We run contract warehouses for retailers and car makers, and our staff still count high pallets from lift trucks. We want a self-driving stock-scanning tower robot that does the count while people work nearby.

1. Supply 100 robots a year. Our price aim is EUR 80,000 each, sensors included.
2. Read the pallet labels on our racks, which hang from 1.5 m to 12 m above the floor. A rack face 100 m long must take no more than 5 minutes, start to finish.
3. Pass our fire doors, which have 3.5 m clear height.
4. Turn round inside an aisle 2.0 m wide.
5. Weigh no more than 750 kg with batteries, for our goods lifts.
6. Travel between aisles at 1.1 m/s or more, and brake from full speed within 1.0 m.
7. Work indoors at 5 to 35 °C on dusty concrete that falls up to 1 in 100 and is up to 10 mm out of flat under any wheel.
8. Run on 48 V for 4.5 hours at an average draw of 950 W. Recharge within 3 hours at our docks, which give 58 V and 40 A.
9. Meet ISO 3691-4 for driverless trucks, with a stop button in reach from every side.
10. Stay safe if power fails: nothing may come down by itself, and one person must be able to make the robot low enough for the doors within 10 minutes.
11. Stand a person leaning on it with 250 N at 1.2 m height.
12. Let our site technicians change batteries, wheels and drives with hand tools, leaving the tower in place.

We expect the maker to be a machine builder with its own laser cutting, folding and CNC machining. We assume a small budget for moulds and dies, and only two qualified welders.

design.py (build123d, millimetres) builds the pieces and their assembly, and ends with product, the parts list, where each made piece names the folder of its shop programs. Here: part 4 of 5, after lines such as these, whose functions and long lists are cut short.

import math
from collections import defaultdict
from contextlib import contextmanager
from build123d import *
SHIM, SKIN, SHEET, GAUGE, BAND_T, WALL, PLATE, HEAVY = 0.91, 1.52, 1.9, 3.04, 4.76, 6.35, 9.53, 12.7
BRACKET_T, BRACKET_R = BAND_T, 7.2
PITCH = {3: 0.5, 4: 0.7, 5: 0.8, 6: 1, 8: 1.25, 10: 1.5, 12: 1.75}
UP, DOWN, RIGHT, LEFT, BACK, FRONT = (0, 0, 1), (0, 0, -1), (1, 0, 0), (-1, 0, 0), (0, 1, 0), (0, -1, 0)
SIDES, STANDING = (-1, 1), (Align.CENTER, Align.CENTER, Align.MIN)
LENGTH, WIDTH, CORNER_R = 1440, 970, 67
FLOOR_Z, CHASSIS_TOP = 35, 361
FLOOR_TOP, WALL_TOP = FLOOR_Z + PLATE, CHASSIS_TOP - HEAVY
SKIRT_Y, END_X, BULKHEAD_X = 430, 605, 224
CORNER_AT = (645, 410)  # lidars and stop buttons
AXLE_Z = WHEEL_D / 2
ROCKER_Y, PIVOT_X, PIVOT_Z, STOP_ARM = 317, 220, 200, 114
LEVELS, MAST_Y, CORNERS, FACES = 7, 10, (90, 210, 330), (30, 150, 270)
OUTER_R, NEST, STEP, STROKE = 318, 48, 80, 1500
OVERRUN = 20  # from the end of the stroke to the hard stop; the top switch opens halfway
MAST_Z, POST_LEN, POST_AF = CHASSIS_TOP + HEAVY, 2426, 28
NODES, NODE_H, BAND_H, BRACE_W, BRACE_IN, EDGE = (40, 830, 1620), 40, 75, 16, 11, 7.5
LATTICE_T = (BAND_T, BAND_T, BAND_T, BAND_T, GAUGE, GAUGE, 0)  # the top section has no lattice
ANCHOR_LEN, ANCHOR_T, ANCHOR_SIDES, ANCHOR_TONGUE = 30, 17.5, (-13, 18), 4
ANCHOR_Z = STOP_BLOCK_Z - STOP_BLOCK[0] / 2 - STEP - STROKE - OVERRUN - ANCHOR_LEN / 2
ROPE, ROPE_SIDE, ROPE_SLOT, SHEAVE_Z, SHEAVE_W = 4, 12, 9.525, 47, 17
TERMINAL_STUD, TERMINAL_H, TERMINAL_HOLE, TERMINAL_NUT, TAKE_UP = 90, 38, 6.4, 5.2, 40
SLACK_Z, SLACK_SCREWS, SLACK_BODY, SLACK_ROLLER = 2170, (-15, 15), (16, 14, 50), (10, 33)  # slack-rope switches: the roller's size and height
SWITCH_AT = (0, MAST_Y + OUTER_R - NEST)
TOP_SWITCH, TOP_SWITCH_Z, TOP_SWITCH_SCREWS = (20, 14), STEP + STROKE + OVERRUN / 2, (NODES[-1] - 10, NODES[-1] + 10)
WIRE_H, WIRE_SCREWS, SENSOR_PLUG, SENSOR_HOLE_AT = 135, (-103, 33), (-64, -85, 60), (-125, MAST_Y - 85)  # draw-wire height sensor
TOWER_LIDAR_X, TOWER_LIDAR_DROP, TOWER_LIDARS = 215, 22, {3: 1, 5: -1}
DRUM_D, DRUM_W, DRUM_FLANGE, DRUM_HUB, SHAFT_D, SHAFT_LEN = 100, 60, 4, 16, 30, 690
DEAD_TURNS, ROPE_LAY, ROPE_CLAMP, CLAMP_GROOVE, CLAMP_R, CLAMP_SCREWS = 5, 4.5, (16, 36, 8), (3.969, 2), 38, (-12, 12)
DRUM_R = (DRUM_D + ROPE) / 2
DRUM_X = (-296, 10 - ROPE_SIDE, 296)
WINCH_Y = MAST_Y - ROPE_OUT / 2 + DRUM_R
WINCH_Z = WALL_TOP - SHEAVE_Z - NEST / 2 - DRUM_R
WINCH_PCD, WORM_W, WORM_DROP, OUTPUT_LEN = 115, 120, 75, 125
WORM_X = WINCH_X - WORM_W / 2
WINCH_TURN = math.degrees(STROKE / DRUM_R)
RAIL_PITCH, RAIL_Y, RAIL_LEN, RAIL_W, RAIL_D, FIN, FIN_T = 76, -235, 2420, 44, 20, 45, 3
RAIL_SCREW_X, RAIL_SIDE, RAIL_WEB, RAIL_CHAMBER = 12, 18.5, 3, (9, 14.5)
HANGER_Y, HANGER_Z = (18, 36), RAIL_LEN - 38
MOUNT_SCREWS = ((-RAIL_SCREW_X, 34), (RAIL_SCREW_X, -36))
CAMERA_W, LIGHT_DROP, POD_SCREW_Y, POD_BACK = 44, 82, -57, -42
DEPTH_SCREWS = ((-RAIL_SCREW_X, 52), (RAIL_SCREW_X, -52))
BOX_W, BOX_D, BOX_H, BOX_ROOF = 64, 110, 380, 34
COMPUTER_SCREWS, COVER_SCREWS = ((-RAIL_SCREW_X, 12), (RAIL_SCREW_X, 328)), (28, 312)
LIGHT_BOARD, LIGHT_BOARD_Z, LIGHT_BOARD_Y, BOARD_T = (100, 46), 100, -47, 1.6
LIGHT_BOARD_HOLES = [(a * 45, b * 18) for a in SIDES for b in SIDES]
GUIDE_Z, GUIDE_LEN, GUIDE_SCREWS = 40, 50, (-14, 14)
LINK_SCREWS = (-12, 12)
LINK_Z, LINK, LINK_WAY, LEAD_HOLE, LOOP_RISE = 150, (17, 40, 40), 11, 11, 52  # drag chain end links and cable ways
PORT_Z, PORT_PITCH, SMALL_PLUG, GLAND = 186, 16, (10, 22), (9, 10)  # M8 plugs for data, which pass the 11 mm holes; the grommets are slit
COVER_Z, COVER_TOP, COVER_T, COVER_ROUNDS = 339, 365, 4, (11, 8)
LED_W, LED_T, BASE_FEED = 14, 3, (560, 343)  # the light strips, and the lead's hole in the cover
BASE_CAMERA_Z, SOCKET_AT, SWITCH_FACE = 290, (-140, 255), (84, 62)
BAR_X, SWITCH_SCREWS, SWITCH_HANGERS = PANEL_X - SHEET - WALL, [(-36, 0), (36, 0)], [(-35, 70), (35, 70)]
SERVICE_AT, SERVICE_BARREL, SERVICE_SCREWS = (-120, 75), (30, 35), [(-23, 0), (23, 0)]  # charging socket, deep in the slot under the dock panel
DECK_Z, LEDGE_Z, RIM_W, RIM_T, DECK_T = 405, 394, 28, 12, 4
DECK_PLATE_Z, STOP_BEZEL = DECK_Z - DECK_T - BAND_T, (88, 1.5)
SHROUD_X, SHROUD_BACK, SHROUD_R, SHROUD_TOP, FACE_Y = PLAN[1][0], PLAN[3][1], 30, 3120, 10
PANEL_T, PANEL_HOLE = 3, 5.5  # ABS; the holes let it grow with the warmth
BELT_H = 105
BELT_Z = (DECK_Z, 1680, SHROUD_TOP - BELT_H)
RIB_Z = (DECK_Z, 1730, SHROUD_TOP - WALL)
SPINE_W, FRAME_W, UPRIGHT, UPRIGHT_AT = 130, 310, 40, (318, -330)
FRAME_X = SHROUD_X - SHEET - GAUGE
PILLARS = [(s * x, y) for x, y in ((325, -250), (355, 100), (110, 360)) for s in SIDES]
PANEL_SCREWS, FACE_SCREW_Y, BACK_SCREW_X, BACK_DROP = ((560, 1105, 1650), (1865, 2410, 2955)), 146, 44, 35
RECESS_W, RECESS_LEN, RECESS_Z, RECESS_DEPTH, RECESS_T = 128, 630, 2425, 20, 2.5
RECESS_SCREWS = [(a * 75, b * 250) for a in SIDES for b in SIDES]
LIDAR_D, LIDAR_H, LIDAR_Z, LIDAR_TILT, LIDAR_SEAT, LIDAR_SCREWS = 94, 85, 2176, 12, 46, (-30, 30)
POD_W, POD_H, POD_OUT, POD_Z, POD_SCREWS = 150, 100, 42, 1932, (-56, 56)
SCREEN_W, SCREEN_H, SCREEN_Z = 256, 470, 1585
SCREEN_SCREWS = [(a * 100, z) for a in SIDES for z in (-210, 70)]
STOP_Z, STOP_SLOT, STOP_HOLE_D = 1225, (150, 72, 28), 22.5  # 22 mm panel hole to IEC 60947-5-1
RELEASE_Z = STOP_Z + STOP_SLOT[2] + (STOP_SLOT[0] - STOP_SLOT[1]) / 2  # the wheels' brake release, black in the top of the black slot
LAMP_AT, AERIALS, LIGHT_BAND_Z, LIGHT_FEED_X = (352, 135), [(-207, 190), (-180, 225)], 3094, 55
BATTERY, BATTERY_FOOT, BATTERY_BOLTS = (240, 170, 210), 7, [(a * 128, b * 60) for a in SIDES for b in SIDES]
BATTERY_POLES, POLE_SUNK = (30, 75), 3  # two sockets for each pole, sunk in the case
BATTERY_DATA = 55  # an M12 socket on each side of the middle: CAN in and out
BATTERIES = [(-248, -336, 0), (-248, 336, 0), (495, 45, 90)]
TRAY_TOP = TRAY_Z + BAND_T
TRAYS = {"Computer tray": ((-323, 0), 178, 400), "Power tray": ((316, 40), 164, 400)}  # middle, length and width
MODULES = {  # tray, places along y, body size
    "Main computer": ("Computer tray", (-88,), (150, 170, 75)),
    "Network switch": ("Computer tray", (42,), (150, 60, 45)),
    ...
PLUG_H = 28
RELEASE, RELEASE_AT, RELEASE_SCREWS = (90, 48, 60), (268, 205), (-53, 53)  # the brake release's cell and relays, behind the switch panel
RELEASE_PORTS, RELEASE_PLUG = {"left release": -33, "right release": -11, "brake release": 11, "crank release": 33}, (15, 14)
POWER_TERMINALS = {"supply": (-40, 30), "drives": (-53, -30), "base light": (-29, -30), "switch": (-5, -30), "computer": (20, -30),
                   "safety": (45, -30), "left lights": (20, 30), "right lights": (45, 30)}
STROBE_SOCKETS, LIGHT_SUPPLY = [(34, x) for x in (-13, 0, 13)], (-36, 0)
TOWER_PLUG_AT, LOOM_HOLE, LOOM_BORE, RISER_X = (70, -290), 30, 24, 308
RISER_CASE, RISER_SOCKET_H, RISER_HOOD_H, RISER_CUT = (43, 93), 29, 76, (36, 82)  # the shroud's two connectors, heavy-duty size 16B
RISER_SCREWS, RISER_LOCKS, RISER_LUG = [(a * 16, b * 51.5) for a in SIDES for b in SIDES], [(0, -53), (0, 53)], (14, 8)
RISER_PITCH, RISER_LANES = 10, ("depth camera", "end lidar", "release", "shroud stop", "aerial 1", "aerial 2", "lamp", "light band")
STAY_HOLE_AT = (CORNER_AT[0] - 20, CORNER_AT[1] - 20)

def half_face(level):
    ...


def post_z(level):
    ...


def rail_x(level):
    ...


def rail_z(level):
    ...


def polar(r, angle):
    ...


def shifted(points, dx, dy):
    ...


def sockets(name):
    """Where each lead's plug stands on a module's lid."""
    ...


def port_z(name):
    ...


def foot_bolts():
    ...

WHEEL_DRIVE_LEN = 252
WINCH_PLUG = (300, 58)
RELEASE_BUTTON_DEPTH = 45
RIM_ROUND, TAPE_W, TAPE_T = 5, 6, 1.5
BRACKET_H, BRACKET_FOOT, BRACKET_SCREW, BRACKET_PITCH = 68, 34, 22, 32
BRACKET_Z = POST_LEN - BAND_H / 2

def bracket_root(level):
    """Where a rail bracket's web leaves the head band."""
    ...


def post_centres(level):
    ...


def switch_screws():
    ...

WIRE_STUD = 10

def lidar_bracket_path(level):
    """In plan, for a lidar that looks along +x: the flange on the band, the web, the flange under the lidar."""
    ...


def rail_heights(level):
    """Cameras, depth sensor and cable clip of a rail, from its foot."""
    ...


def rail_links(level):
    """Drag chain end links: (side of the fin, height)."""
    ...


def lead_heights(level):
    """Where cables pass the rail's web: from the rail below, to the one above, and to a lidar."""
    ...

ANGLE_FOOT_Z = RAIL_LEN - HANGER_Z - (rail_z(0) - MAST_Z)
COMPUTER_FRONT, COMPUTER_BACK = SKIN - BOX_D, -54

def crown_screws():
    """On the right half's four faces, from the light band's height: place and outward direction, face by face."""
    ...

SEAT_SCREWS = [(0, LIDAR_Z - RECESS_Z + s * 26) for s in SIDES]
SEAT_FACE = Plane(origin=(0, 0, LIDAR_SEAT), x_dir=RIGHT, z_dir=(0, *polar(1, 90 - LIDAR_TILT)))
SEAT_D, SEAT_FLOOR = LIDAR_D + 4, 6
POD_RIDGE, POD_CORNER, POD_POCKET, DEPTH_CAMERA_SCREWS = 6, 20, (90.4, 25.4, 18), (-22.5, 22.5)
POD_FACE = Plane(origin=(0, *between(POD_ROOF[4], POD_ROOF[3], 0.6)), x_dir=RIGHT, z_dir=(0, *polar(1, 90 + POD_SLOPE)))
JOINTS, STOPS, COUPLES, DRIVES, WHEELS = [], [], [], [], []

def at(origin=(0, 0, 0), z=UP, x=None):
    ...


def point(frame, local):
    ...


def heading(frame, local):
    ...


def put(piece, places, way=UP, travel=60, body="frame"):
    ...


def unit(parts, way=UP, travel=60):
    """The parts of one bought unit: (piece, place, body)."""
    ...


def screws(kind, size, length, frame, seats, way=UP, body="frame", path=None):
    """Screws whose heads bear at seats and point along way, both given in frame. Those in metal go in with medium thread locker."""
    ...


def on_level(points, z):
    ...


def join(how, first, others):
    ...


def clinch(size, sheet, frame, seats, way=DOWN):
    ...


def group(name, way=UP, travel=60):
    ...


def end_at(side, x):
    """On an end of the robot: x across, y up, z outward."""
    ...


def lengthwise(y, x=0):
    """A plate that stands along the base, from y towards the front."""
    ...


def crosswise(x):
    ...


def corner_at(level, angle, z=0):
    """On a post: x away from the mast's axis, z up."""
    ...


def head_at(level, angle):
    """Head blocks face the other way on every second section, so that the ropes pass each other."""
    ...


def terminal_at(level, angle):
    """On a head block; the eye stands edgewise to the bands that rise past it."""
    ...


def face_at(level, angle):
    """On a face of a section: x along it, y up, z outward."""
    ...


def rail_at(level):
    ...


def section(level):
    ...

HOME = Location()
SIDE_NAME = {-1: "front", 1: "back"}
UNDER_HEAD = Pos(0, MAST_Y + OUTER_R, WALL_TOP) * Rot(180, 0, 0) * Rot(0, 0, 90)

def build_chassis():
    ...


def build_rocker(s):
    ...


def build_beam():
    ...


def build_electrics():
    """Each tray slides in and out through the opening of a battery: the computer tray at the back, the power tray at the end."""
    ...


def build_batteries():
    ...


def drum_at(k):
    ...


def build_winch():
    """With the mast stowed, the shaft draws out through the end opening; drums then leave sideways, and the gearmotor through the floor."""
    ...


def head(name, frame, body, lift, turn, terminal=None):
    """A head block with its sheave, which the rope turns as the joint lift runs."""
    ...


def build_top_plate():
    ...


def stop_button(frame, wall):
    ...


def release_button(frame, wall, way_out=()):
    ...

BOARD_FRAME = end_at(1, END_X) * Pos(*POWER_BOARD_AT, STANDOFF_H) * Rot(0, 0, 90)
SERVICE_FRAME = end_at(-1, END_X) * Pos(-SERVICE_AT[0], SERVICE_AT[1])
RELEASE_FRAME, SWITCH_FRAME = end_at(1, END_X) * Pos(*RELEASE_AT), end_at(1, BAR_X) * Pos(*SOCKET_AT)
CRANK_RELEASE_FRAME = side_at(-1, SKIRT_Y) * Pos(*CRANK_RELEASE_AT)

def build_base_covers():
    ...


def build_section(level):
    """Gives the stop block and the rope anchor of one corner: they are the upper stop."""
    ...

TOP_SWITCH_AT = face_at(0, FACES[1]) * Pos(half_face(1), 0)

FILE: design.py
def build_mast():
    ends, rests = [], []
    with group("mast", UP, 170):
        for level in range(LEVELS):
            with group(f"mast section {level}", DOWN, POST_LEN + STEP * level + 20):
                ends.append(build_section(level))
        put("Top switch", TOP_SWITCH_AT, [heading(TOP_SWITCH_AT, move) for move in ((0, -150, 0), (0, 0, 40))], None)
        screws("button", 4, 12, TOP_SWITCH_AT, [(0, z, LATTICE_T[0]) for z in TOP_SWITCH_SCREWS])
        with group("mast foot", DOWN, 100):
            put("Mast foot", Pos(0, 0, CHASSIS_TOP))
            put("End switch", Pos(*SWITCH_AT, MAST_Z))
            screws("cap", 5, 14, HOME, on_level(switch_screws(), MAST_Z + 5))
        screws("sunk", 10, 30, HOME, on_level(post_centres(0), CHASSIS_TOP), DOWN)
        for level in range(LEVELS - 1):
            for a in CORNERS:
                rest = head(f"sheave {level} at {a}", head_at(level, a), section(level), f"lift {level + 1}", 1 - 2 * (level % 2),
                            terminal_at(level, a) if level < LEVELS - 2 else None)
            rests.append(rest)
        top = post_z(LEVELS - 1) + POST_LEN
        with group("top arm"):
            rests += put("Top arm", Pos(0, 0, top), body=section(LEVELS - 1))
            put("Wire stud", Pos(0, MAST_Y, top), DOWN, 15, section(LEVELS - 1))
        screws("sunk", 10, 30, HOME, on_level(post_centres(LEVELS - 1), top + HEAVY), body=section(LEVELS - 1))
    for k, f in enumerate(FACES):
        screws("cap", 10, 25, HOME, on_level(foot_bolts()[4 * k:4 * k + 4], MAST_Z), path=[[0, 0, 200], [*polar(LENGTH / 2, f), 0]])
    for level in range(1, LEVELS):
        lift = f"lift {level}"
        JOINTS.append(dict(name=lift, type="slide", on=section(level - 1), moves=section(level),
                           at=[0, MAST_Y, post_z(level)], axis=list(UP), range=[0, STROKE + OVERRUN]))
        STOPS.append({"joint": lift, "at": 0, "between": [rests[level], rests[level - 1]]})
        STOPS.append({"joint": lift, "at": STROKE + OVERRUN, "between": [ends[level][1], ends[level - 1][0]]})
        # a rope at each corner; the sections come down by their weight, and the height sensor or a slack-rope switch stops the winch if one hangs
        COUPLES.insert(level - 1, {"follows": lift, "drive": f"lift {level - 1}" if level > 1 else "winch",
                                   "ratio": 1 if level > 1 else STROKE / WINCH_TURN, "cable": True})


def tower_lidar_at(level):
    """The bracket's frame and the lidar's; on the left face the bracket is upside down."""
    side = TOWER_LIDARS[level]
    frame = Pos(0, MAST_Y, post_z(level) + BRACKET_Z) * Rot(0, 90 - 90 * side, 0)
    return frame, frame * at((TOWER_LIDAR_X, lidar_bracket_path(level)[1][1] - 50, side * (BAND_H / 2 - TOWER_LIDAR_DROP)), RIGHT, BACK)


def lidar(frame, body="frame"):
    unit([("Lidar", frame, body), ("Lidar window", frame, body)], heading(frame, UP), 20)

def build_tower_lidars():
    for level, side in TOWER_LIDARS.items():
        body, face = section(level), FACES[side < 0]
        frame, seat = tower_lidar_at(level)
        with group(f"tower lidar {level}", (side, 0, 0), 60):
            put(f"Lidar bracket {level}", frame, body=body)
            lidar(seat, body)
            screws("cap", 5, 12, seat, [(x, 0, -BRACKET_T) for x in LIDAR_SCREWS], DOWN, body)
        screws("button", 4, 10, face_at(level, face),
               [(side * BRACKET_SCREW, BRACKET_Z + s * BRACKET_PITCH / 2, LATTICE_T[level] + BAND_T + BRACKET_T) for s in SIDES], body=body)


def build_rail(level):
    rail, body = rail_at(level), section(level)
    cameras, depths, clips = rail_heights(level)
    front = lambda seats, out: [(x, -RAIL_D - out, z) for x, z in seats]
    with group(f"rail {level}", [[16, 0, 0], [0, -120, 0]], None):
        profile, = put(f"Rail {level}", rail, body=body)
        join("press", profile, put("Lead grommet", [rail * at((0, -RAIL_WEB, z), BACK) for z in lead_heights(level)], FRONT, 25, body))
        put("Camera mount", [rail * Pos(0, 0, z) for z in cameras], FRONT, 10, body)
        screws("button", 4, 6, rail, front([(x, z + dz) for z in cameras for x, dz in MOUNT_SCREWS], SKIN), FRONT, body)
        put("Mount grommet", [rail * at((0, -RAIL_D, z - dz), FRONT) for z in cameras for dz in (0, LIGHT_DROP)], FRONT, 10, body)
        put("Camera", [rail * Pos(0, 0, z) for z in cameras], FRONT, 40, body)
        for z in cameras:
            unit([(piece, rail * Pos(0, 0, z - LIGHT_DROP), body) for piece in ("Strobe", "Strobe lens")], FRONT, 40)
        for s in SIDES:
            screws("button", 4, 8, rail, [(s * (CAMERA_W / 2 + SKIN), POD_SCREW_Y, z - dz) for z in cameras for dz in (0, LIGHT_DROP)], (s, 0, 0), body)
        for z in depths:
            put("Depth sensor", rail * Pos(0, 0, z), FRONT, 10, body)
            screws("button", 4, 8, rail, front(shifted(DEPTH_SCREWS, 0, z), 4), FRONT, body)
        for z in clips:
            put("Fin grommet", [rail * at((-FIN_T / 2, FIN / 2 + s * LINK_WAY, z + LOOP_RISE), RIGHT) for s in SIDES], RIGHT, 10, body)
            put("Cable clip", rail * at((0, -RAIL_D, z), FRONT), FRONT, 10, body)
            screws("button", 4, 6, rail, front([(s * RAIL_SCREW_X, z) for s in SIDES], SHEET), FRONT, body)
        for s, z in rail_links(level):
            link = rail * at((s * FIN_T / 2, FIN / 2, z), (s, 0, 0), UP)
            put("Chain end link", link, (s, 0, 0), 20, body)
            screws("cap", 3, 16, link, [(x, 0, LINK[0] - 4) for x in LINK_SCREWS], body=body)
        with group(f"rail computer {level}", FRONT, 10):
            put("Rail computer", rail, body=body)
            card = rail * at((0, LIGHT_BOARD_Y, LIGHT_BOARD_Z), BACK, UP)
            put("Light board", card, BACK, 35, body)
            screws("button", 3, 6, card, on_level(LIGHT_BOARD_HOLES, BOARD_T), body=body)
        screws("button", 4, 8, rail, front(COMPUTER_SCREWS, 3), FRONT, body)
        put("Foot box" if level else "Fixed foot box", rail, FRONT, 95, body)
        screws("button", 4, 8, rail, [(0, -BOX_D, z) for z in COVER_SCREWS], FRONT, body)
    screws("button", 4, 8, rail, [(FIN_T / 2, y, z) for y in HANGER_Y for z in [HANGER_Z] + [ANGLE_FOOT_Z] * (level == 0)], RIGHT, body)
    if level:
        put("Rail guide", rail * at((-RAIL_SIDE, -RAIL_D / 2, GUIDE_Z), LEFT, UP), UP, RAIL_LEN, body)
        screws("cap", 4, 16, rail, [(-RAIL_CHAMBER[1], -RAIL_D / 2, GUIDE_Z + dz) for dz in GUIDE_SCREWS], RIGHT, body, [[60, 0, 0]])


def build_rails():
    for level, z, turn in ((0, MAST_Z, 0), (LEVELS - 1, post_z(LEVELS - 1) + POST_LEN, 180)):
        angle = Pos(rail_x(level) - FIN_T / 2, RAIL_Y + sum(HANGER_Y) / 2, z) * Rot(turn, 0, 0)
        put("Rail angle", angle, FRONT, 50, section(level))
        screws("button", 5, 12, angle, [(-BRACKET_SCREW, y - sum(HANGER_Y) / 2, BRACKET_T) for y in HANGER_Y], body=section(level))
    for level in range(LEVELS - 2, -1, -1):
        put(f"Rail bracket {level}", Pos(0, 0, post_z(level) + BRACKET_Z), FRONT, 20, section(level))
        seats = [(bracket_root(level) - BRACKET_SCREW, BRACKET_Z + s * BRACKET_PITCH / 2, LATTICE_T[level] + BAND_T + BRACKET_T) for s in SIDES]
        screws("button", 4, 10, face_at(level, FACES[2]), seats, body=section(level))
    for level in range(LEVELS):
        build_rail(level)


def frame_at(side):
    """The outer face of an end frame, on its centre line."""
    return Pos(0, FACE_Y) * end_at(side, FRAME_X + GAUGE)


def fit_end_face(side):
    face, out, inward = frame_at(side), (side, 0, 0), (-side, 0, 0)
    recess = face * Pos(0, RECESS_Z, -GAUGE) * Rot(0, 180, 0)
    put("Recess", recess, inward, 15)
    put("Recess nut", [recess * Pos(x, y, RECESS_T) for x, y in RECESS_SCREWS], inward, 15)
    seat = face * Pos(0, LIDAR_Z, -GAUGE - RECESS_DEPTH)
    with group(f"end lidar {side}", out, 40):
        put("Lidar seat", seat)
        lidar(seat * SEAT_FACE.location)
        screws("cap", 5, 14, seat * SEAT_FACE.location, [(x, 0, -SEAT_FLOOR) for x in LIDAR_SCREWS], DOWN)
    floor = recess * Pos(0, LIDAR_Z - RECESS_Z, RECESS_DEPTH + RECESS_T)
    backing, = put("Seat backing", floor, inward, 15)
    join("press", backing, put("Backing grommet", floor * at((0, 0, GAUGE), DOWN), inward, 10))
    screws("tapping", 4.2, 16, recess, on_level(SEAT_SCREWS, RECESS_DEPTH + RECESS_T + GAUGE))
    pod = face * Pos(0, POD_Z)
    with group(f"depth pod {side}", out, 20):
        put("Depth pod", pod)
        put("Depth camera", pod * POD_FACE.location, heading(pod * POD_FACE.location, UP), 25)
        screws("cap", 3, 8, pod * POD_FACE.location, [(x, 0, -POD_POCKET[2] - 3) for x in DEPTH_CAMERA_SCREWS], DOWN)
    screws("tapping", 4.2, 16, pod, [(x, 0, -GAUGE) for x in POD_SCREWS], DOWN)
    stop_button(face * Pos(0, STOP_Z), GAUGE)
    release_button(face * Pos(0, RELEASE_Z), GAUGE)
    if side > 0:
        put("Touch screen", face * Pos(0, SCREEN_Z), out, 20)
        screws("button", 4, 8, face * Pos(0, SCREEN_Z), on_level(SCREEN_SCREWS, -GAUGE), DOWN)
    lamp = Pos(side * LAMP_AT[0], LAMP_AT[1], SHROUD_TOP) * Rot(0, 0, 90 - 90 * side)
    unit([("Spot lamp", lamp, "frame"), ("Spot lens", lamp, "frame")], UP, 20)
    screws("cap", 6, 16, lamp, [(0, 0, -WALL)], DOWN, path=[[0, 0, -150], [-side * 150, 0, 0], [0, -700, 0]])


def build_shroud():
    put("Deck plate", Pos(0, 0, DECK_PLATE_Z), UP, SHROUD_TOP)
    with group("deck", UP, SHROUD_TOP):
        deck, = put("Deck", HOME)
        tape, = put("Rim tape", Pos(0, 0, LEDGE_Z), travel=20)
        join("glue", tape, [deck] + put("Deck rim", Pos(0, 0, LEDGE_Z + TAPE_T), travel=20))
    put("Deck sleeve", [Pos(x, y, DECK_Z - DECK_T) for x, y in PILLARS], travel=10)  # the shroud's screws clamp through these, not through the plastic
    belt_at = lambda side, z: Pos(0, 0, z) * Rot(0, 90 - 90 * side, 0)
    with group("shroud frame", UP, SHROUD_TOP):  # TIG welded
        ribs = put("Foot rib", Pos(0, 0, RIB_Z[0]))
        uprights = put("Upright", [Pos(s * UPRIGHT_AT[0], UPRIGHT_AT[1], RIB_Z[0] + WALL) for s in SIDES])
        ribs += put("Middle rib", Pos(0, 0, RIB_Z[1]), UP, 1400) + put("Top rib", Pos(0, 0, RIB_Z[2]), travel=20)
        with group("spine", BACK):
            back = lengthwise(SHROUD_BACK - SHEET)
            spine, = put("Spine", back)
            clinch(4, spine, back, [(s * BACK_SCREW_X, z - BACK_DROP, GAUGE) for s in SIDES for tier in PANEL_SCREWS for z in tier], UP)
        for rib in ribs:
            join("weld", rib, [spine] + uprights)
        for s, upright in zip(SIDES, uprights):
            belts = put("Shroud belt", [belt_at(s, z + BELT_H / 2) for z in BELT_Z[:2]], (s, 0, 0), 400)
            belts += put("Left top belt" if s < 0 else "Right top belt", belt_at(s, BELT_Z[2] + BELT_H / 2), (s, 0, 0), 400)
            for belt, rib in zip(belts, ribs):
                join("weld", belt, [rib, spine])
            for tier, name in enumerate(("Lower", "Upper")):
                with group(f"{name.lower()} end frame {s}", (s, 0, 0), 20):
                    plate, = put(f"{name} end frame", frame_at(s) * Pos(0, 0, -GAUGE))
                    clinch(4, plate, frame_at(s), [(k * FACE_SCREW_Y, z, -GAUGE) for k in SIDES for z in PANEL_SCREWS[tier]])
                    if tier:
                        join("press", plate, put("Recess stud", [frame_at(s) * at((x, RECESS_Z + y, 0), DOWN) for x, y in RECESS_SCREWS], (s, 0, 0), 15))
                join("weld", plate, belts[tier:tier + 2])
            join("weld", upright, put("Cheek", crosswise(s * (UPRIGHT_AT[0] - UPRIGHT / 2) - SHEET * (s > 0)), (-s, 0, 0), 20))
        join("glue", put("Foot trim", Pos(0, 0, DECK_Z), DOWN, 25)[0], [spine])  # self-adhesive
        for s in SIDES:
            fit_end_face(s)
        put("Aerial", [Pos(x, y, SHROUD_TOP) for x, y in AERIALS], travel=15)
    for x, y in PILLARS:
        screws("cap", 8, 30, HOME, [(x, y, DECK_Z + WALL)], path=[[0, 0, 260], [x / 2, max(y / 2, 0) * (abs(x) < FRAME_W), 0]])
    for s in SIDES:  # reached through the lower end frames' windows, before the panels go on
        hood, window = Pos(s * RISER_X, FACE_Y, CHASSIS_TOP + RISER_SOCKET_H), [[0, 0, 220], [s * 150, 0, 0]]
        put("Shroud plug", hood, window, None)
        screws("cap", 5, 20, hood, on_level(RISER_LOCKS, RISER_LUG[1]), path=window)
    for s, side in zip(SIDES, ("left", "right")):
        crown = belt_at(s, LIGHT_BAND_Z)
        rim, = put("Top rim", crown, (s, 0, 0), 400)
        for seats, out in crown_screws():
            screws("button", 3, 5, crown, seats, out)
        join("glue", rim, put("Light band", crown, (s, 0, 0), 400))  # self-adhesive
        for tier, name in enumerate(("Lower", "Upper")):
            put(f"{name} {side} panel", HOME, (s, 0, 0), 420)
            screws("button", 4, 10, frame_at(s), [(k * FACE_SCREW_Y, z, PANEL_T) for k in SIDES for z in PANEL_SCREWS[tier]])
            screws("button", 4, 10, HOME, [(s * BACK_SCREW_X, SHROUD_BACK - SHEET + PANEL_T, z - BACK_DROP) for z in PANEL_SCREWS[tier]], BACK)


def lay_out():
    build_chassis()
    for s in SIDES:
        build_rocker(s)
    build_beam()
    build_electrics()
    build_winch()
    build_batteries()
    build_top_plate()
    build_base_covers()
    build_mast()
    build_tower_lidars()
    build_rails()
    build_shroud()


# ================================================================ ropes and cables
# Supply rails
#   48 V: three 51.2 V 32 Ah batteries in parallel, each with its own 60 A fuse, on 25 mm2 -> isolator -> contactor unit with the branch fuses.
#     One CAN lead runs from the computer through the three packs (charge, cell voltages, temperature, trips) to the contactor unit's shunt.
#     After 84 Ah, at 12% of charge, or when a pack is hot or has tripped, the robot lowers its mast and docks; a hot or cold pack is not charged.
#   48 V drive bus, 50 A fuse, 38 A at rated power: first contactor -> three servo drives, on 2 x 6 mm2.
#   58 V charge, 50 A fuse, 40 A: dock or service socket -> second contactor, on 2 x 6 mm2. Their pilot pins are a plain loop through the contactor
#     unit, which needs no power and switches the charger on. A diode there feeds the converter from the charger, so with flat or cut-off packs
#     the safety controller starts all the same and closes that contactor. The diode passes nothing outward: the pins are dead off the dock.
#   48 V tower, 10 A fuse, 6 A: contactor unit -> tower plug -> rail computers, on 2 x 1.5 mm2 and 16 A plugs, looped through each computer;
#     less than 2 V, or 4%, is lost on the way to the top one.
#     At the dock the main computer opens this branch's relay over CAN, which leaves 33 of the 40 A for the packs.
#   48 V, 10 A fuse, 7 A: isolator's side of the contactor unit -> converter, on 2 x 2.5 mm2.
#     A latching relay in the contactor unit drops converter and tower at 5% of charge, or 30 minutes after a stop button; isolator or charger resets it.
#   24 V, 12 A: converter -> power board -> drives' logic and brakes 5 A, network switch 7.5 A, computer 5 A, safety controller 2 A,
#     base light 2 A, shroud lights 2 x 1 A. These stay on when the drive bus is opened.
# Drives
#   Servo drives 1 and 2 feed the wheel motors (10 A, 30 A peak), drive 3 the winch (19 A, 57 A peak). One hybrid cable to each motor
#   carries its phases, its 24 V brake and its encoder. The signal bus carries, from drive to drive, CAN from the computer, the 24 V,
#   the brake release's lines, and safe torque off and both encoder channels to the safety controller.
#   The brake release has its own cell, and works only while the drives are off. A key button on each end face, at chest height, lifts the
#   wheels' brakes while it is held, with no cover off. A third, beside the worm, lifts the winch's while the other hand winds the mast down.
#   With flat batteries a charger at the service socket lets the winch lower the mast under power.
# Stop circuit, two channels
#   Four stop buttons, two safety scanners, the mast's end switch, top switch, three slack-rope switches and height sensor -> safety controller.
#   It has the drives brake on a ramp, 1 m/s2 stowed and 0.6 with the mast up, and watches that ramp by the wheels and by its own accelerometer,
#   so a skid is seen; then it takes the torque off, drops the three brakes and, after a stop button, opens the drive bus.
#   One cable to the contactor unit feeds both coils. The stowed stop needs a friction of 0.28 at the drive wheels.
#   It sizes the scanners' fields by wheel speed, limits that to 1.15 m/s with the mast stowed and to 0.5 otherwise, and bars lifting on a slope over 1 degree.
#   The ropes' stretch, 115 to 90 mm at the top, is taught as a curve and set to zero at each lift-off, which takes out their creep. Friction moves
#   a sound mast 21 mm either side of that curve; the winch stops 50 mm off it, or when a hoist rope goes slack before the mast is down.
#   The mast counts as stowed only when end switch and height sensor agree. The top switch stops the winch 10 mm before the hard stops.
# Sensors
#   Two dome lidars, two end lidars, two base cameras, two depth cameras and the screen -> network switch, 24 V and data in one cable each.
#   All the shroud's leads part at its two plugs on the top plate.
#   Contactor unit and switch -> tower plug -> rail computer 0, and on through a drag chain to each next one, as two flat cables.
#   A rail computer makes its own 24 V for its cameras, its depth sensor, its lidar and its strobes. These charge all the time and flash
#   at 200 W on the light board's trigger. Nothing has a fan.
# Each lead ends in a keyed plug and is tied down every 150 mm; the ties are left out
RED, INK, ORANGE, YELLOW, GREEN, GREY = "red rubber", "black rubber", "orange rubber", "yellow rubber", "green rubber", "grey rubber"


def on(body, frame, *points):
    return [(body, Vector(point(frame, p))) for p in points]


def waypoint(body, place, way):
    return [body, [round(v, 2) for v in place], [round(v, 4) for v in way.normalized()]]


def cable(d, finish, corners, bend=3, loop=()):
    """Straight runs between corners (body, point), each bent to a radius of bend diameters; the two corners of loop make a half circle."""
    corners = [c for c, before in zip(corners, [None, *corners]) if not before or (c[1] - before[1]).length > 0.01]
    ways = [(b[1] - a[1]).normalized() for a, b in zip(corners, corners[1:])]
    through = [waypoint(*corners[0], ways[0])]
    for k, ((body, corner), into, out) in enumerate(zip(corners[1:], ways, [*ways[1:], ways[-1]]), 1):
        r = (corners[loop[1]][1] - corners[loop[0]][1]).length / 2 if k in loop else bend * d
        reach = r * math.tan(math.radians(into.get_angle(out)) / 2)
        for place, way in ((corner - into * reach, into), (corner + out * reach, out)):
            if math.dist(place, through[-1][1]) > 0.5:
                through.append(waypoint(body, place, way))
    return {"d": d, "finish": finish, "through": through}


def rope_over(level, angle):
    """Up the outside of a post, over its sheave, and down its inside to the anchor of the next section."""
    post, body = corner_at(level, angle), section(level)
    r, side, top = NEST / 2, ROPE_SIDE * (1 - 2 * (level % 2)), POST_LEN + SHEAVE_Z
    marks = [(body, (r, side, POST_LEN - 10 if level else SLACK_Z - SLACK_BODY[2] / 2), UP), (body, (r, side, top), UP),
             (f"sheave {level} at {angle}", (0, side, top + r), LEFT), (body, (-r, side, top), DOWN),
             (body, (-r, side, POST_LEN - 10), DOWN), (section(level + 1), (-r, side, STEP + ANCHOR_Z + ANCHOR_LEN / 2 + TERMINAL_NUT + TAKE_UP + TERMINAL_H), DOWN)]
    return [waypoint(on_body, point(post, place), Vector(heading(post, way))) for on_body, place, way in marks]


def rope_off_drum(k, last):
    """From the clamp through the flange, and the dead turns up to the angle last, counted from the top towards the back."""
    side, flange = heading(drum_at(k), UP)[0], -DRUM_W / 2
    tail = (((CLAMP_R + ROPE_CLAMP[0] / 2, 0, flange - ROPE / 2), RIGHT), ((DRUM_R + 2, 0, flange + 1), UP), ((DRUM_R + 2, 0, flange + DRUM_FLANGE), UP))
    through = [waypoint("winch", point(drum_at(k), place), Vector(heading(drum_at(k), way))) for place, way in tail]
    for turn in range(15, last + 1, 15):
        up, back = polar(1, turn)
        place = Vector(DRUM_X[k] + side * (flange + DRUM_FLANGE + ROPE + ROPE_LAY * turn / 360), WINCH_Y + DRUM_R * back, WINCH_Z + DRUM_R * up)
        if turn % 45 == 0 or turn == 15:
            through.append(waypoint("frame" if turn == last else "winch", place, Vector(0, up, -back)))
    return through


def ropes():
    """Three from the winch and fifteen from section to section: 4 mm pre-stretched HMPE, 16 kN. Each end but the drums' is an eye, lock-spliced
    round a thimble with its tail buried for 50 diameters; the terminals' studs share the load out between the corners."""
    under = [("frame", (0, ROPE_SIDE, SHEAVE_Z + NEST / 2), LEFT),
             ("deflecting sheave", (-polar(NEST / 2, 45)[0], ROPE_SIDE, SHEAVE_Z + polar(NEST / 2, 45)[1]), (-1, 0, -1)),
             ("frame", (-NEST / 2, ROPE_SIDE, SHEAVE_Z), DOWN), ("frame", (-NEST / 2, ROPE_SIDE, -2 * HEAVY), DOWN)]
    deflected = [waypoint(body, point(UNDER_HEAD, place), Vector(heading(UNDER_HEAD, way))) for body, place, way in under]
    dead = 360 * DEAD_TURNS  # they leave an eighth of the pull for the clamp
    starts = (rope_off_drum(1, dead) + deflected, rope_off_drum(0, dead - 90), rope_off_drum(2, dead - 90))
    runs = [start + rope_over(0, a) for start, a in zip(starts, CORNERS)]
    for level in range(1, LEVELS - 1):
        for a in CORNERS:
            anchor = point(terminal_at(level - 1, a), (0, 0, TERMINAL_NUT + TERMINAL_H))
            runs.append([waypoint(section(level - 1), anchor, Vector(UP)), *rope_over(level, a)[1:]])
    wire = on("frame", HOME, (0, MAST_Y, CHASSIS_TOP + WIRE_H)) + on(section(LEVELS - 1), HOME, (0, MAST_Y, post_z(LEVELS - 1) + POST_LEN - WIRE_STUD))
    return [{"d": ROPE, "finish": GREY, "through": run} for run in runs] + [cable(1, GREY, wire)]


PLUG_END, CHAIN_X, CHAIN_SAG = COMPUTER_BACK + SMALL_PLUG[1], (FIN_T + LINK[0]) / 2, 130
CHAIN_CABLES = {"power": (3.5, FIN / 2 + LINK_WAY), "data": (3, FIN / 2 - LINK_WAY)}  # thickness and lane; flat, so the loop's radius is 8 thicknesses or more


def drag_chain(level):
    """From a rail to the next: the chain, and the flat 48 V and Ethernet cables that lie in it."""
    this, upper = (lambda *p: on(section(level), rail_at(level), *p)), (lambda *p: on(section(level + 1), rail_at(level + 1), *p))
    clip, low, listed = rail_heights(level)[2][0], STEP + LINK_Z - CHAIN_SAG, []
    for name, (d, y) in CHAIN_CABLES.items():
        hang, out, into = this((CHAIN_X, y, low), (RAIL_PITCH - CHAIN_X, y, low)), port_z(f"{name} out"), port_z(f"{name} in")
        rise = this((0, PLUG_END, out), (0, 0, out), (-CHAIN_X - 2, y, out), (-CHAIN_X - 2, y, clip + LOOP_RISE), (CHAIN_X, y, clip + LOOP_RISE))
        listed += [cable(14, INK, this((CHAIN_X, y, clip - LINK[1] / 2)) + hang + upper((-CHAIN_X, y, LINK_Z - LINK[1] / 2)), 2),
                   cable(d, INK, rise + hang + upper((-CHAIN_X, y, into), (0, 0, into), (0, PLUG_END, into)), loop=(5, 6))]
    return listed


def tower_leads():
    """From the tower plug along the top plate, and up the fixed rail's groove."""
    (x, y), z, listed = TOWER_PLUG_AT, CHASSIS_TOP + 7, []
    for k, (name, (d, _)) in enumerate(CHAIN_CABLES.items()):
        lane, start, into = RAIL_Y - 16 + 7 * k, y - 6 + 12 * k, rail_z(0) + port_z(f"{name} in")
        listed.append(cable(d, INK, on("frame", HOME, (x - 36, start, z + 4), (x - 60, start, z + 4), (x - 160, lane, z), (rail_x(0), lane, z),
                                       (rail_x(0), lane, into), (rail_x(0), RAIL_Y + PLUG_END, into))))
    return listed


def rail_leads(level):
    """Up the rail's groove, each camera and strobe in a lane of its own."""
    rail, (cameras, depths, _) = (lambda *p: on(section(level), rail_at(level), *p)), rail_heights(level)
    inlet, gland = LIGHT_BOARD_Z + LIGHT_SUPPLY[0], POD_BACK + GLAND[1]
    leads = [cable(3.5, INK, rail((0, COMPUTER_BACK, inlet - 30), (0, -28, inlet - 30), (0, -28, inlet), (0, LIGHT_BOARD_Y + BOARD_T, inlet)))]
    for k, (z, (rise, x)) in enumerate(zip(cameras, STROBE_SOCKETS)):
        lane, start, plug, side = 3.8 * k - 12.6, port_z(f"camera {k + 1}"), LIGHT_BOARD_Z + rise, 4 * k - 16
        leads.append(cable(3.5, INK, rail((0, PLUG_END, start), (1.8, lane, start), (1.8, lane, z), (1.8, gland, z))))
        leads.append(cable(3.5, INK, rail((x, LIGHT_BOARD_Y + BOARD_T, plug), (x, -28, plug), (side, -28, PORT_Z - 8), (side, -28, 345 - 12 * k),
                                          (-1.8, -25, 372 - 14 * k), (-1.8, lane, 400 - 14 * k), (-1.8, lane, z - LIGHT_DROP), (-1.8, gland, z - LIGHT_DROP))))
    start = port_z("depth")
    return leads + [cable(3, INK, rail((0, PLUG_END, start), (5.2, -6, start), (5.2, -6, z), (5.2, -RAIL_D, z))) for z in depths]


def tower_lidar_lead(level):
    body, top, end, start = section(level), post_z(level) + POST_LEN, point(tower_lidar_at(level)[1], (0, 0, 0)), port_z("lidar")
    rise = on(body, rail_at(level), (0, PLUG_END, start), (0, -1, start), (-12, FIN / 2, start), (-12, FIN / 2, RAIL_LEN - 140))
    if TOWER_LIDARS[level] > 0:
        way = [(-12, -165, top - 105), (40, -150, top - 100), (60, -125, top - 20), (105, -125, top - 15),
               (140, -125, top + 16), (180, -125, top + 16), (205, -70, top + 16), (180, -30, end[2]), (180, end[1], end[2])]
    else:
        way = [(125, -200, end[2]), (0, -90, end[2]), (-130, -105, end[2]), (-185, -70, end[2]), (-185, end[1], end[2])]
    return cable(5, INK, rise + on(body, HOME, *way, end))


def socket(name, lead, k=0):
    (tray_name, places, size), (dx, dy) = MODULES[name], sockets(name)[lead]
    return TRAYS[tray_name][0][0] + dx, places[k] + dy, TRAY_TOP + size[2] + PLUG_H


def pole(k, place):
    """Places 1 and 2 are plus, -1 and -2 minus."""
    x, y, turn = BATTERIES[k]
    dx, dy = polar(math.copysign(BATTERY_POLES[abs(place) - 1], place), turn)
    return x + dx, y + dy, FLOOR_TOP + BATTERY[2] - POLE_SUNK


def gauge(k, side):
    x, y, turn = BATTERIES[k]
    dx, dy = polar(side * BATTERY_DATA, turn + 90)
    return x + dx, y + dy, FLOOR_TOP + BATTERY[2] - POLE_SUNK


def terminal(name, dx=0):
    x, y = POWER_TERMINALS[name]
    return point(BOARD_FRAME, (x + dx, y, BOARD_T))


def release_port(name):
    return point(RELEASE_FRAME, (RELEASE_PORTS[name], RELEASE[1] / 2 + RELEASE_PLUG[1], RELEASE[2] / 2))


def riser(side, lead, z=CHASSIS_TOP):
    """A lead's place in the row of a shroud connector; on the right the screen has an aerial's."""
    lane = RISER_LANES.index(lead.replace("screen", "aerial 1"))
    return side * RISER_X, FACE_Y + RISER_PITCH * (lane - (len(RISER_LANES) - 1) / 2), z


def shroud_leads(side):
    """From the hood, through a bow that lets it be drawn off, up beside the mast, and on to each unit (x outward)."""
    face, lamp_z, hood = FRAME_X + GAUGE, SHROUD_TOP + 6, CHASSIS_TOP + RISER_SOCKET_H + RISER_HOOD_H + GLAND[1]
    to_face = lambda x, z: (z, [(RISER_X + 32, FACE_Y, z), (x, FACE_Y, z)])
    leads = {
        "depth camera": (5, GREEN, *to_face(face + 10, POD_Z)),
        "end lidar": (6, GREEN, *to_face(face - GAUGE - RECESS_DEPTH + LIDAR_SEAT, LIDAR_Z)),
        "release": (4, GREY, RELEASE_Z, [(face - RELEASE_BUTTON_DEPTH, FACE_Y - 5, RELEASE_Z)]),
        "shroud stop": (5, YELLOW, STOP_Z, [(face - 39, FACE_Y - 3, STOP_Z)]),
        "lamp": (4, GREY, lamp_z - 800, [(RISER_X, LAMP_AT[1], lamp_z - 600), (RISER_X, LAMP_AT[1], lamp_z), (LAMP_AT[0] - 22, LAMP_AT[1], lamp_z)]),
        "light band": (4, GREY, lamp_z - 900, [(RISER_X - 10, LAMP_AT[1] + 30, lamp_z - 700), (RISER_X - 10, LAMP_AT[1] + 30, LIGHT_BAND_Z),
                                               *on_level([(140, 325), (LIGHT_FEED_X, 325), (LIGHT_FEED_X, SHROUD_BACK)], LIGHT_BAND_Z)]),
    }
    if side > 0:
        leads["screen"] = (6, GREEN, *to_face(face, SCREEN_Z - 70))
    else:
        for k, (x, y) in enumerate(AERIALS):
            leads[f"aerial {k + 1}"] = (4, INK, SHROUD_TOP - 520 - 120 * k, [(-x, y, SHROUD_TOP - 120), (-x, y, SHROUD_TOP - 8)])
    listed = []
    for name, (d, finish, top, end) in leads.items():
        y = riser(side, name)[1]
        rise = [(RISER_X + out, y, hood + up) for out, up in ((0, 0), (0, 40), (45, 70), (45, 130), (0, 160), (0, top - hood))]
        listed.append(cable(d, finish, on("frame", HOME, *[(side * x, y, z) for x, y, z in rise + end])))
    return listed


def from_sensor_hole(k, z, *end):
    """Up through the top plate inside the mast, in a ring of six, and on to the points of end."""
    (x, y), = shifted([polar(7.5, 60 * k)], *SENSOR_HOLE_AT)
    return [(x, y, WALL_TOP), (x, y, z), *end]


def up_the_lattice(face, crossing, along, top):
    """Out under the fixed section's lowest band, and up its outside, where it is tied to the braces."""
    return [point(face_at(0, face), p) for p in ((crossing, 8, -30), (crossing, 8, 13), (crossing, 100, 13), (along, 400, 13), (along, top, 13))]


SLACK_WAYS = {90: (2, 150, -130, []), 210: (4, 150, 246, []), 330: (5, 30, -246, [(-100, -125)])}  # place in the ring, face, where it crosses that, and turns before


def slack_lead(corner):
    lane, face, crossing, turns = SLACK_WAYS[corner]
    side = math.copysign(1, -crossing)
    end = [point(corner_at(0, corner, SLACK_Z), p) for p in ((16, side * 16, -90), (21, -2, -55), (21, -2, -SLACK_BODY[2] / 2))]
    return from_sensor_hole(lane, MAST_Z + 8, *on_level(turns, MAST_Z + 8), *up_the_lattice(face, crossing, -side * 246, SLACK_Z - 150), *end)

def loom_ends():
    """Each cable of the base: diameter, colour, where it starts, and the points at its far end. A module's name stands for that lead's own socket."""
    switch, safety, computer, contactor = "Network switch", "Safety controller", "Main computer", "Contactor"
    drive = lambda k, lead: socket("Servo drive", lead, k)
    isolator = lambda dx: point(SWITCH_FRAME, (dx, 24, -28))
    plug, sensor_z, switch_z = ROCKER_Y - WHEEL_DRIVE_LEN, CHASSIS_TOP + SENSOR_PLUG[2], MAST_Z + 25
    top_switch = [point(TOP_SWITCH_AT, (0, z, -4)) for z in (TOP_SWITCH_Z - 50, TOP_SWITCH_Z - TOP_SWITCH[0] / 2)]
    ends = {
        "plus link 1": (10, RED, pole(0, 2), [pole(1, 2)]),
        "plus link 2": (10, RED, pole(1, 1), [pole(2, 2)]),
        "minus link 1": (10, INK, pole(1, -2), [pole(0, -2)]),
        "minus link 2": (10, INK, pole(1, -1), [pole(2, -1)]),
        "isolator in": (10, RED, pole(2, 1), [isolator(15)]),
        "isolator out": (10, RED, contactor, [isolator(-15)]),
        "return": (10, INK, contactor, [pole(0, -1)]),
        "dock": (11, ORANGE, contactor, [(-END_X - 60, -20, 208)]),
        "dock pilot": (5, GREY, contactor, [(-END_X - 60, 20, 208)]),
        "service": (11, ORANGE, contactor, [point(SERVICE_FRAME, (0, 0, -SERVICE_BARREL[1]))]),
        "battery data": (5, GREY, computer, [gauge(0, 1)]),
        "battery data 2": (5, GREY, gauge(0, -1), [gauge(1, -1)]),
        "battery data 3": (5, GREY, gauge(1, 1), [gauge(2, -1)]),
        "meter": (5, GREY, contactor, [gauge(2, 1)]),
        "converter in": (9, ORANGE, contactor, [socket("Converter", "converter in")]),
        "converter out": (9, RED, "Converter", [terminal("supply")]),
        "drive bus": (11, ORANGE, contactor, [drive(0, "bus in")]),
        "drive bus 2": (11, ORANGE, drive(0, "bus out"), [drive(1, "bus in")]),
        "drive bus 3": (11, ORANGE, drive(1, "bus out"), [drive(2, "bus in")]),
        "signal bus 2": (7, GREY, drive(0, "signal out"), [drive(1, "signal in")]),
        "signal bus 3": (7, GREY, drive(1, "signal out"), [drive(2, "signal in")]),
        "winch motor": (11, ORANGE, drive(2, "motor"), [(WORM_X, WINCH_Y + WINCH_PLUG[0], WINCH_Z - WORM_DROP + WINCH_PLUG[1])]),
        "CAN": (5, GREY, computer, [drive(2, "signal out")]),
        "torque off": (6, YELLOW, safety, [drive(0, "signal in")]),
        "drive logic": (6, RED, terminal("drives"), [drive(0, "logic")]),
        "brake release": (5, GREY, drive(2, "release"), [release_port("brake release")]),
        "crank release": (4, GREY, release_port("crank release"), [point(CRANK_RELEASE_FRAME, (0, 0, -RELEASE_BUTTON_DEPTH))]),
        "contactor coils": (5, YELLOW, safety, [socket(contactor, "contactor coils")]),
        "computer supply": (6, RED, terminal("computer"), [socket(computer, "computer supply")]),
        "switch supply": (6, RED, terminal("switch"), [socket(switch, "switch supply")]),
        "safety supply": (5, RED, terminal("safety"), [socket(safety, "safety supply")]),
        "computer link": (5, GREEN, switch, [socket(computer, "computer link")]),
        "safety link": (5, GREEN, switch, [socket(safety, "safety link")]),
        "tower supply": (8, RED, contactor, [(TOWER_PLUG_AT[0] - 6, TOWER_PLUG_AT[1], CHASSIS_TOP)]),
        "tower link": (6, GREEN, switch, [(TOWER_PLUG_AT[0] + 6, TOWER_PLUG_AT[1], CHASSIS_TOP)]),
        "end switch": (4, YELLOW, safety, from_sensor_hole(1, switch_z, *on_level([(SENSOR_HOLE_AT[0], 100), (0, 100), (0, SWITCH_AT[1] - 34)], switch_z))),
        "height sensor": (5, YELLOW, safety, from_sensor_hole(0, sensor_z, (SENSOR_PLUG[0], SENSOR_HOLE_AT[1], sensor_z))),
        "top switch": (4, YELLOW, safety, from_sensor_hole(3, MAST_Z + 8, *up_the_lattice(FACES[1], 222, half_face(1), TOP_SWITCH_Z - 110), *top_switch)),
        **{f"slack rope {k}": (4, YELLOW, safety, slack_lead(corner)) for k, corner in enumerate(CORNERS, 1)},
        "base light": (4, GREY, terminal("base light"), [(BASE_FEED[0], SKIRT_Y + 20, BASE_FEED[1]), (BASE_FEED[0], WIDTH / 2 - LED_T, BASE_FEED[1])]),
        "screen": (6, GREEN, switch, [riser(1, "screen")]),
        **{name: (4, INK, computer, [riser(-1, name)]) for name in ("aerial 1", "aerial 2")},
    }
    for k, (s, side) in enumerate(zip(SIDES, ("left", "right"))):
        x, y = s * CORNER_AT[0], s * CORNER_AT[1]
        ends |= {
            f"{SIDE_NAME[s]} motor": (9, ORANGE, drive(k, "motor"), [(0, s * (plug - 28), AXLE_Z), (0, s * plug, AXLE_Z)]),
            f"{side} scanner": (6, YELLOW, safety, [(s * STAY_HOLE_AT[0], s * STAY_HOLE_AT[1], 142)]),
            f"{side} base stop": (5, YELLOW, safety, [(x, y, COVER_TOP + STOP_BEZEL[1] - 39)]),
            f"{side} shroud stop": (5, YELLOW, safety, [riser(s, "shroud stop")]),
            f"{side} release": (4, GREY, release_port(f"{side} release"), [riser(s, "release")]),
            f"{side} dome": (6, GREEN, switch, [(x, -y, COVER_TOP)]),
            f"{side} camera": (5, GREEN, switch, [(s * (BAR_X - 28), 0, BASE_CAMERA_Z)]),
            f"{side} depth camera": (5, GREEN, switch, [riser(s, "depth camera")]),
            f"{side} end lidar": (6, GREEN, switch, [riser(s, "end lidar")]),
            f"{side} lamp": (4, GREY, terminal(f"{side} lights", -4), [riser(s, "lamp")]),
            f"{side} light band": (4, GREY, terminal(f"{side} lights", 4), [riser(s, "light band")]),
        }
    return {name: (d, finish, socket(start, name) if isinstance(start, str) else start, end) for name, (d, finish, start, end) in ends.items()}


# Each cable's way through the base, one straight run after another; a dot stands for the place of its far end on that axis.
LOOM = {
    "plus link 1": "z285 y.", "plus link 2": "z285 y410 x. y.", "minus link 1": "z300 x-260 y. x.", "minus link 2": "z285 y150 z220 x400 y. z285 x.",
    "isolator in": "z320 x590 z255 x. z320 y.", "isolator out": "z200 y. x600 z310 x.", "return": "z285 y30 x240 y. x.",
    "dock": "z225 y60 x-240 z340 x-590 y. z265 x.", "dock pilot": "z180 y70 z225 x-240 z265 x. y.", "service": "z330 y. x-490 z.",
    "battery data": "z285 x-300 y-60 x. y.", "battery data 2": "z270 x-190 y. x.", "battery data 3": "z275 x260 y. x.", "meter": "z270 x. y.",
    "converter in": "z185 y-170 x430 y. x.", "converter out": "z. y-180 z215 x650 y. z.", "drive bus": "z190 y110 x240 y. x.",
    "drive bus 2": "z265 y170 z195 y.", "drive bus 3": "z175 x400 y240 x. y.", "signal bus 2": "z170 x220 y20 x. y.", "signal bus 3": "z170 y220 z215 y.",
    "winch motor": "z245 y300 x. y.", "CAN": "z235 y90 x. y230 z155 y.", "torque off": "z175 y40 z240 x180 y80 z160 y. x.",
    "drive logic": "x650 z110 x610 z170 y-150 x390 y-20 x. y.", "brake release": "z270 x. y.", "crank release": "z320 x220 y-290 z. x.",
    "contactor coils": "z215 x. y.", "computer supply": "x640 y-200 z298 y-100 x250 z334 x. z298 y.", "switch supply": "x640 y-100 x390 y. z240 x.",
    "safety supply": "x640 z180 y-100 x390 y110 z225 x. y.", "computer link": "z195 x-400 y. x.", "safety link": "z180 x-330 y. x.",
    "tower supply": "z245 x395 y. x.", "tower link": "z185 y-30 z145 y-170 x-210 z330 x. y.", "end switch": "z245 y20 x. y.",
    "height sensor": "z185 x-80 y. z325 x.", "top switch": "z170 y0 z145 x. y.", "slack rope 1": "z170 y0 x. y.", "slack rope 2": "z195 y0 x-190 y. x.",
    "slack rope 3": "z215 x. y.", "base light": "x680 z315 y. x530 z.", "screen": "z225 y90 x. z310 y.", "aerial 1": "z185 y. x.",
    "aerial 2": "z185 y-50 z335 y. x.", "front motor": "z205 x. y.", "left scanner": "z245 x-570 y-350 x. y.", "left base stop": "z245 x-590 y-340 x. y.",
    "left shroud stop": "z315 y. x.", "left release": "z260 y170 x240 z235 x-240 z335 y. x.", "left dome": "z160 x-450 z265 x. z335 y.",
    "left camera": "z. y.", "left depth camera": "z155 y90 z325 y. x.", "left end lidar": "z325 x-270 y. x.",
    "left lamp": "x650 z280 x590 z340 x-340 y. x.", "left light band": "x640 y-280 z280 x590 z340 y-100 x-280 y. x.", "back motor": "z205 x. y.",
    "right scanner": "z260 y310 x580 z300 x. y.", "right base stop": "z340 y370 x590 z290 x. y.", "right shroud stop": "z170 y80 z240 x240 z340 y. x.",
    "right release": "z260 x610 z305 y. x.", "right dome": "z160 y110 z235 x240 z285 x. z335 y.", "right camera": "z155 x50 z205 x380 y60 z. y.",
    "right depth camera": "z230 x-240 y10 x250 y. z330 x.", "right end lidar": "z240 y100 x250 z330 y. x.", "right lamp": "x640 y-350 z320 x580 y. x.",
    "right light band": "x640 y-340 x610 z315 y. x.",
}


def loom_cable(name, d, finish, start, end):
    points = [start]
    for move in LOOM[name].split():
        axis = "xyz".index(move[0])
        points.append([(end[0][k] if move[1:] == "." else int(move[1:])) if k == axis else v for k, v in enumerate(points[-1])])
    body = name.replace("motor", "rocker") if name in ("front motor", "back motor") else "frame"
    return cable(d, finish, on("frame", HOME, *points) + on(body, HOME, *end))


def cables():
    listed = ropes() + [loom_cable(name, *ends) for name, ends in loom_ends().items()] + tower_leads() + shroud_leads(-1) + shroud_leads(1)
    for level in range(LEVELS):
        listed += rail_leads(level) + (drag_chain(level) if level < LEVELS - 1 else [])
    return listed + [tower_lidar_lead(level) for level in TOWER_LIDARS]


# ================================================================ pieces
STEEL, SHEET_ALU, ALU, PROFILE = "mild steel S235", "aluminium 5052-H32", "aluminium 6061-T6", "aluminium 6063-T6"
BLACK, WHITE, BRIGHT, DARK = "#1c1d20 paint", "#eceef0 paint", "aluminium", "#23242a paint"
MADE = {
    (STEEL, BLACK): ["Floor plate", "Skirt", "Skirt cover", "Dock wall", "Battery wall", "End hatch", "Winch hatch", "Corner stay", "Switch bracket",
                     "Front bulkhead", "Rear bulkhead", "Pivot lug", "Tapped block", "Top plate", "Side bar", "End bar", "Pillar",
                     "Rocker plate", "Castor pad", "Cross beam", "Pivot tube", "Torque lug", "Torque arm"],
    ("steel C45", "zinc steel"): ["Pivot pin", "Stub axle", "Drive flange", "Drum", "Rope clamp"],
    ("phosphor bronze", "bronze"): ["Pivot bush"],
    (ALU, BRIGHT): ["Rubbing strip", "Wheel hub", "Stop block", "Slider packer", "Tie plate", "Sheave",
                    "Mast foot", "Top arm", *[f"Lattice {k}" for k in range(LEVELS - 1)],
                    *[f"Head band {k}" for k in range(LEVELS)]],
    (PROFILE, BRIGHT): ["Post", "Head block", "Rope anchor"],
    (PROFILE, "#464654 anodised"): [f"Rail {k}" for k in range(LEVELS)],
    (PROFILE, BLACK): ["Upright"],
    (SHEET_ALU, BRIGHT): ["Computer tray", "Power tray", "Loom shelf", "Deck plate", "Slider shim", "Seat backing", "Rail angle",
                          *[f"Rail bracket {k}" for k in range(LEVELS - 1)], *[f"Lidar bracket {k}" for k in TOWER_LIDARS]],
    (SHEET_ALU, WHITE): ["Side panel", "Dock panel", "Switch panel"],
    (SHEET_ALU, BLACK): ["Shroud belt", "Left top belt", "Right top belt", "Top rim", "Foot rib",
                         "Middle rib", "Top rib", "Cheek", "Spine", "Lower end frame", "Upper end frame"],
    (SHEET_ALU, DARK): ["Camera mount", "Foot box", "Fixed foot box", "Cable clip"],
    (SHEET_ALU, "#30363e paint"): ["Liner"],
    ("HDPE", "white plastic"): ["Slider"],
    ("HDPE", "black plastic"): ["Rail guide"],
    ("ABS", "#f2f3f5 plastic"): ["Top cover", "Deck rim"],
    ("ABS", "#38393d plastic"): ["Deck"],
    ("ABS", "black plastic"): ["Recess"],
    ("ABS", "#eceef0 plastic"): ["Corner cover A", "Corner cover B", "Lower left panel", "Lower right panel", "Upper left panel", "Upper right panel"],
    ("acetal (POM)", "black plastic"): ["Lidar seat", "Depth pod"],
    ("FR4", "green plastic"): ["Power board", "Light board"],
}


def tapped(listed):
    return [{"male": False, "d": h["d"], "pitch": PITCH[h["d"]], "from": list(h["at"]), "to": list(Vector(h["at"]) + Vector(h["way"]) * h["depth"])}
            for h in listed]


def thread(male, d, start, end, pitch=None):
    return [{"male": male, "d": d, "pitch": pitch or PITCH[d], "from": [0, 0, start], "to": [0, 0, end]}]


def bought(name, finish, grams, material="steel", threads=None):
    return {"bought": name, "finish": finish, "grams": grams, "material": material, **({"threads": threads} if threads else {})}
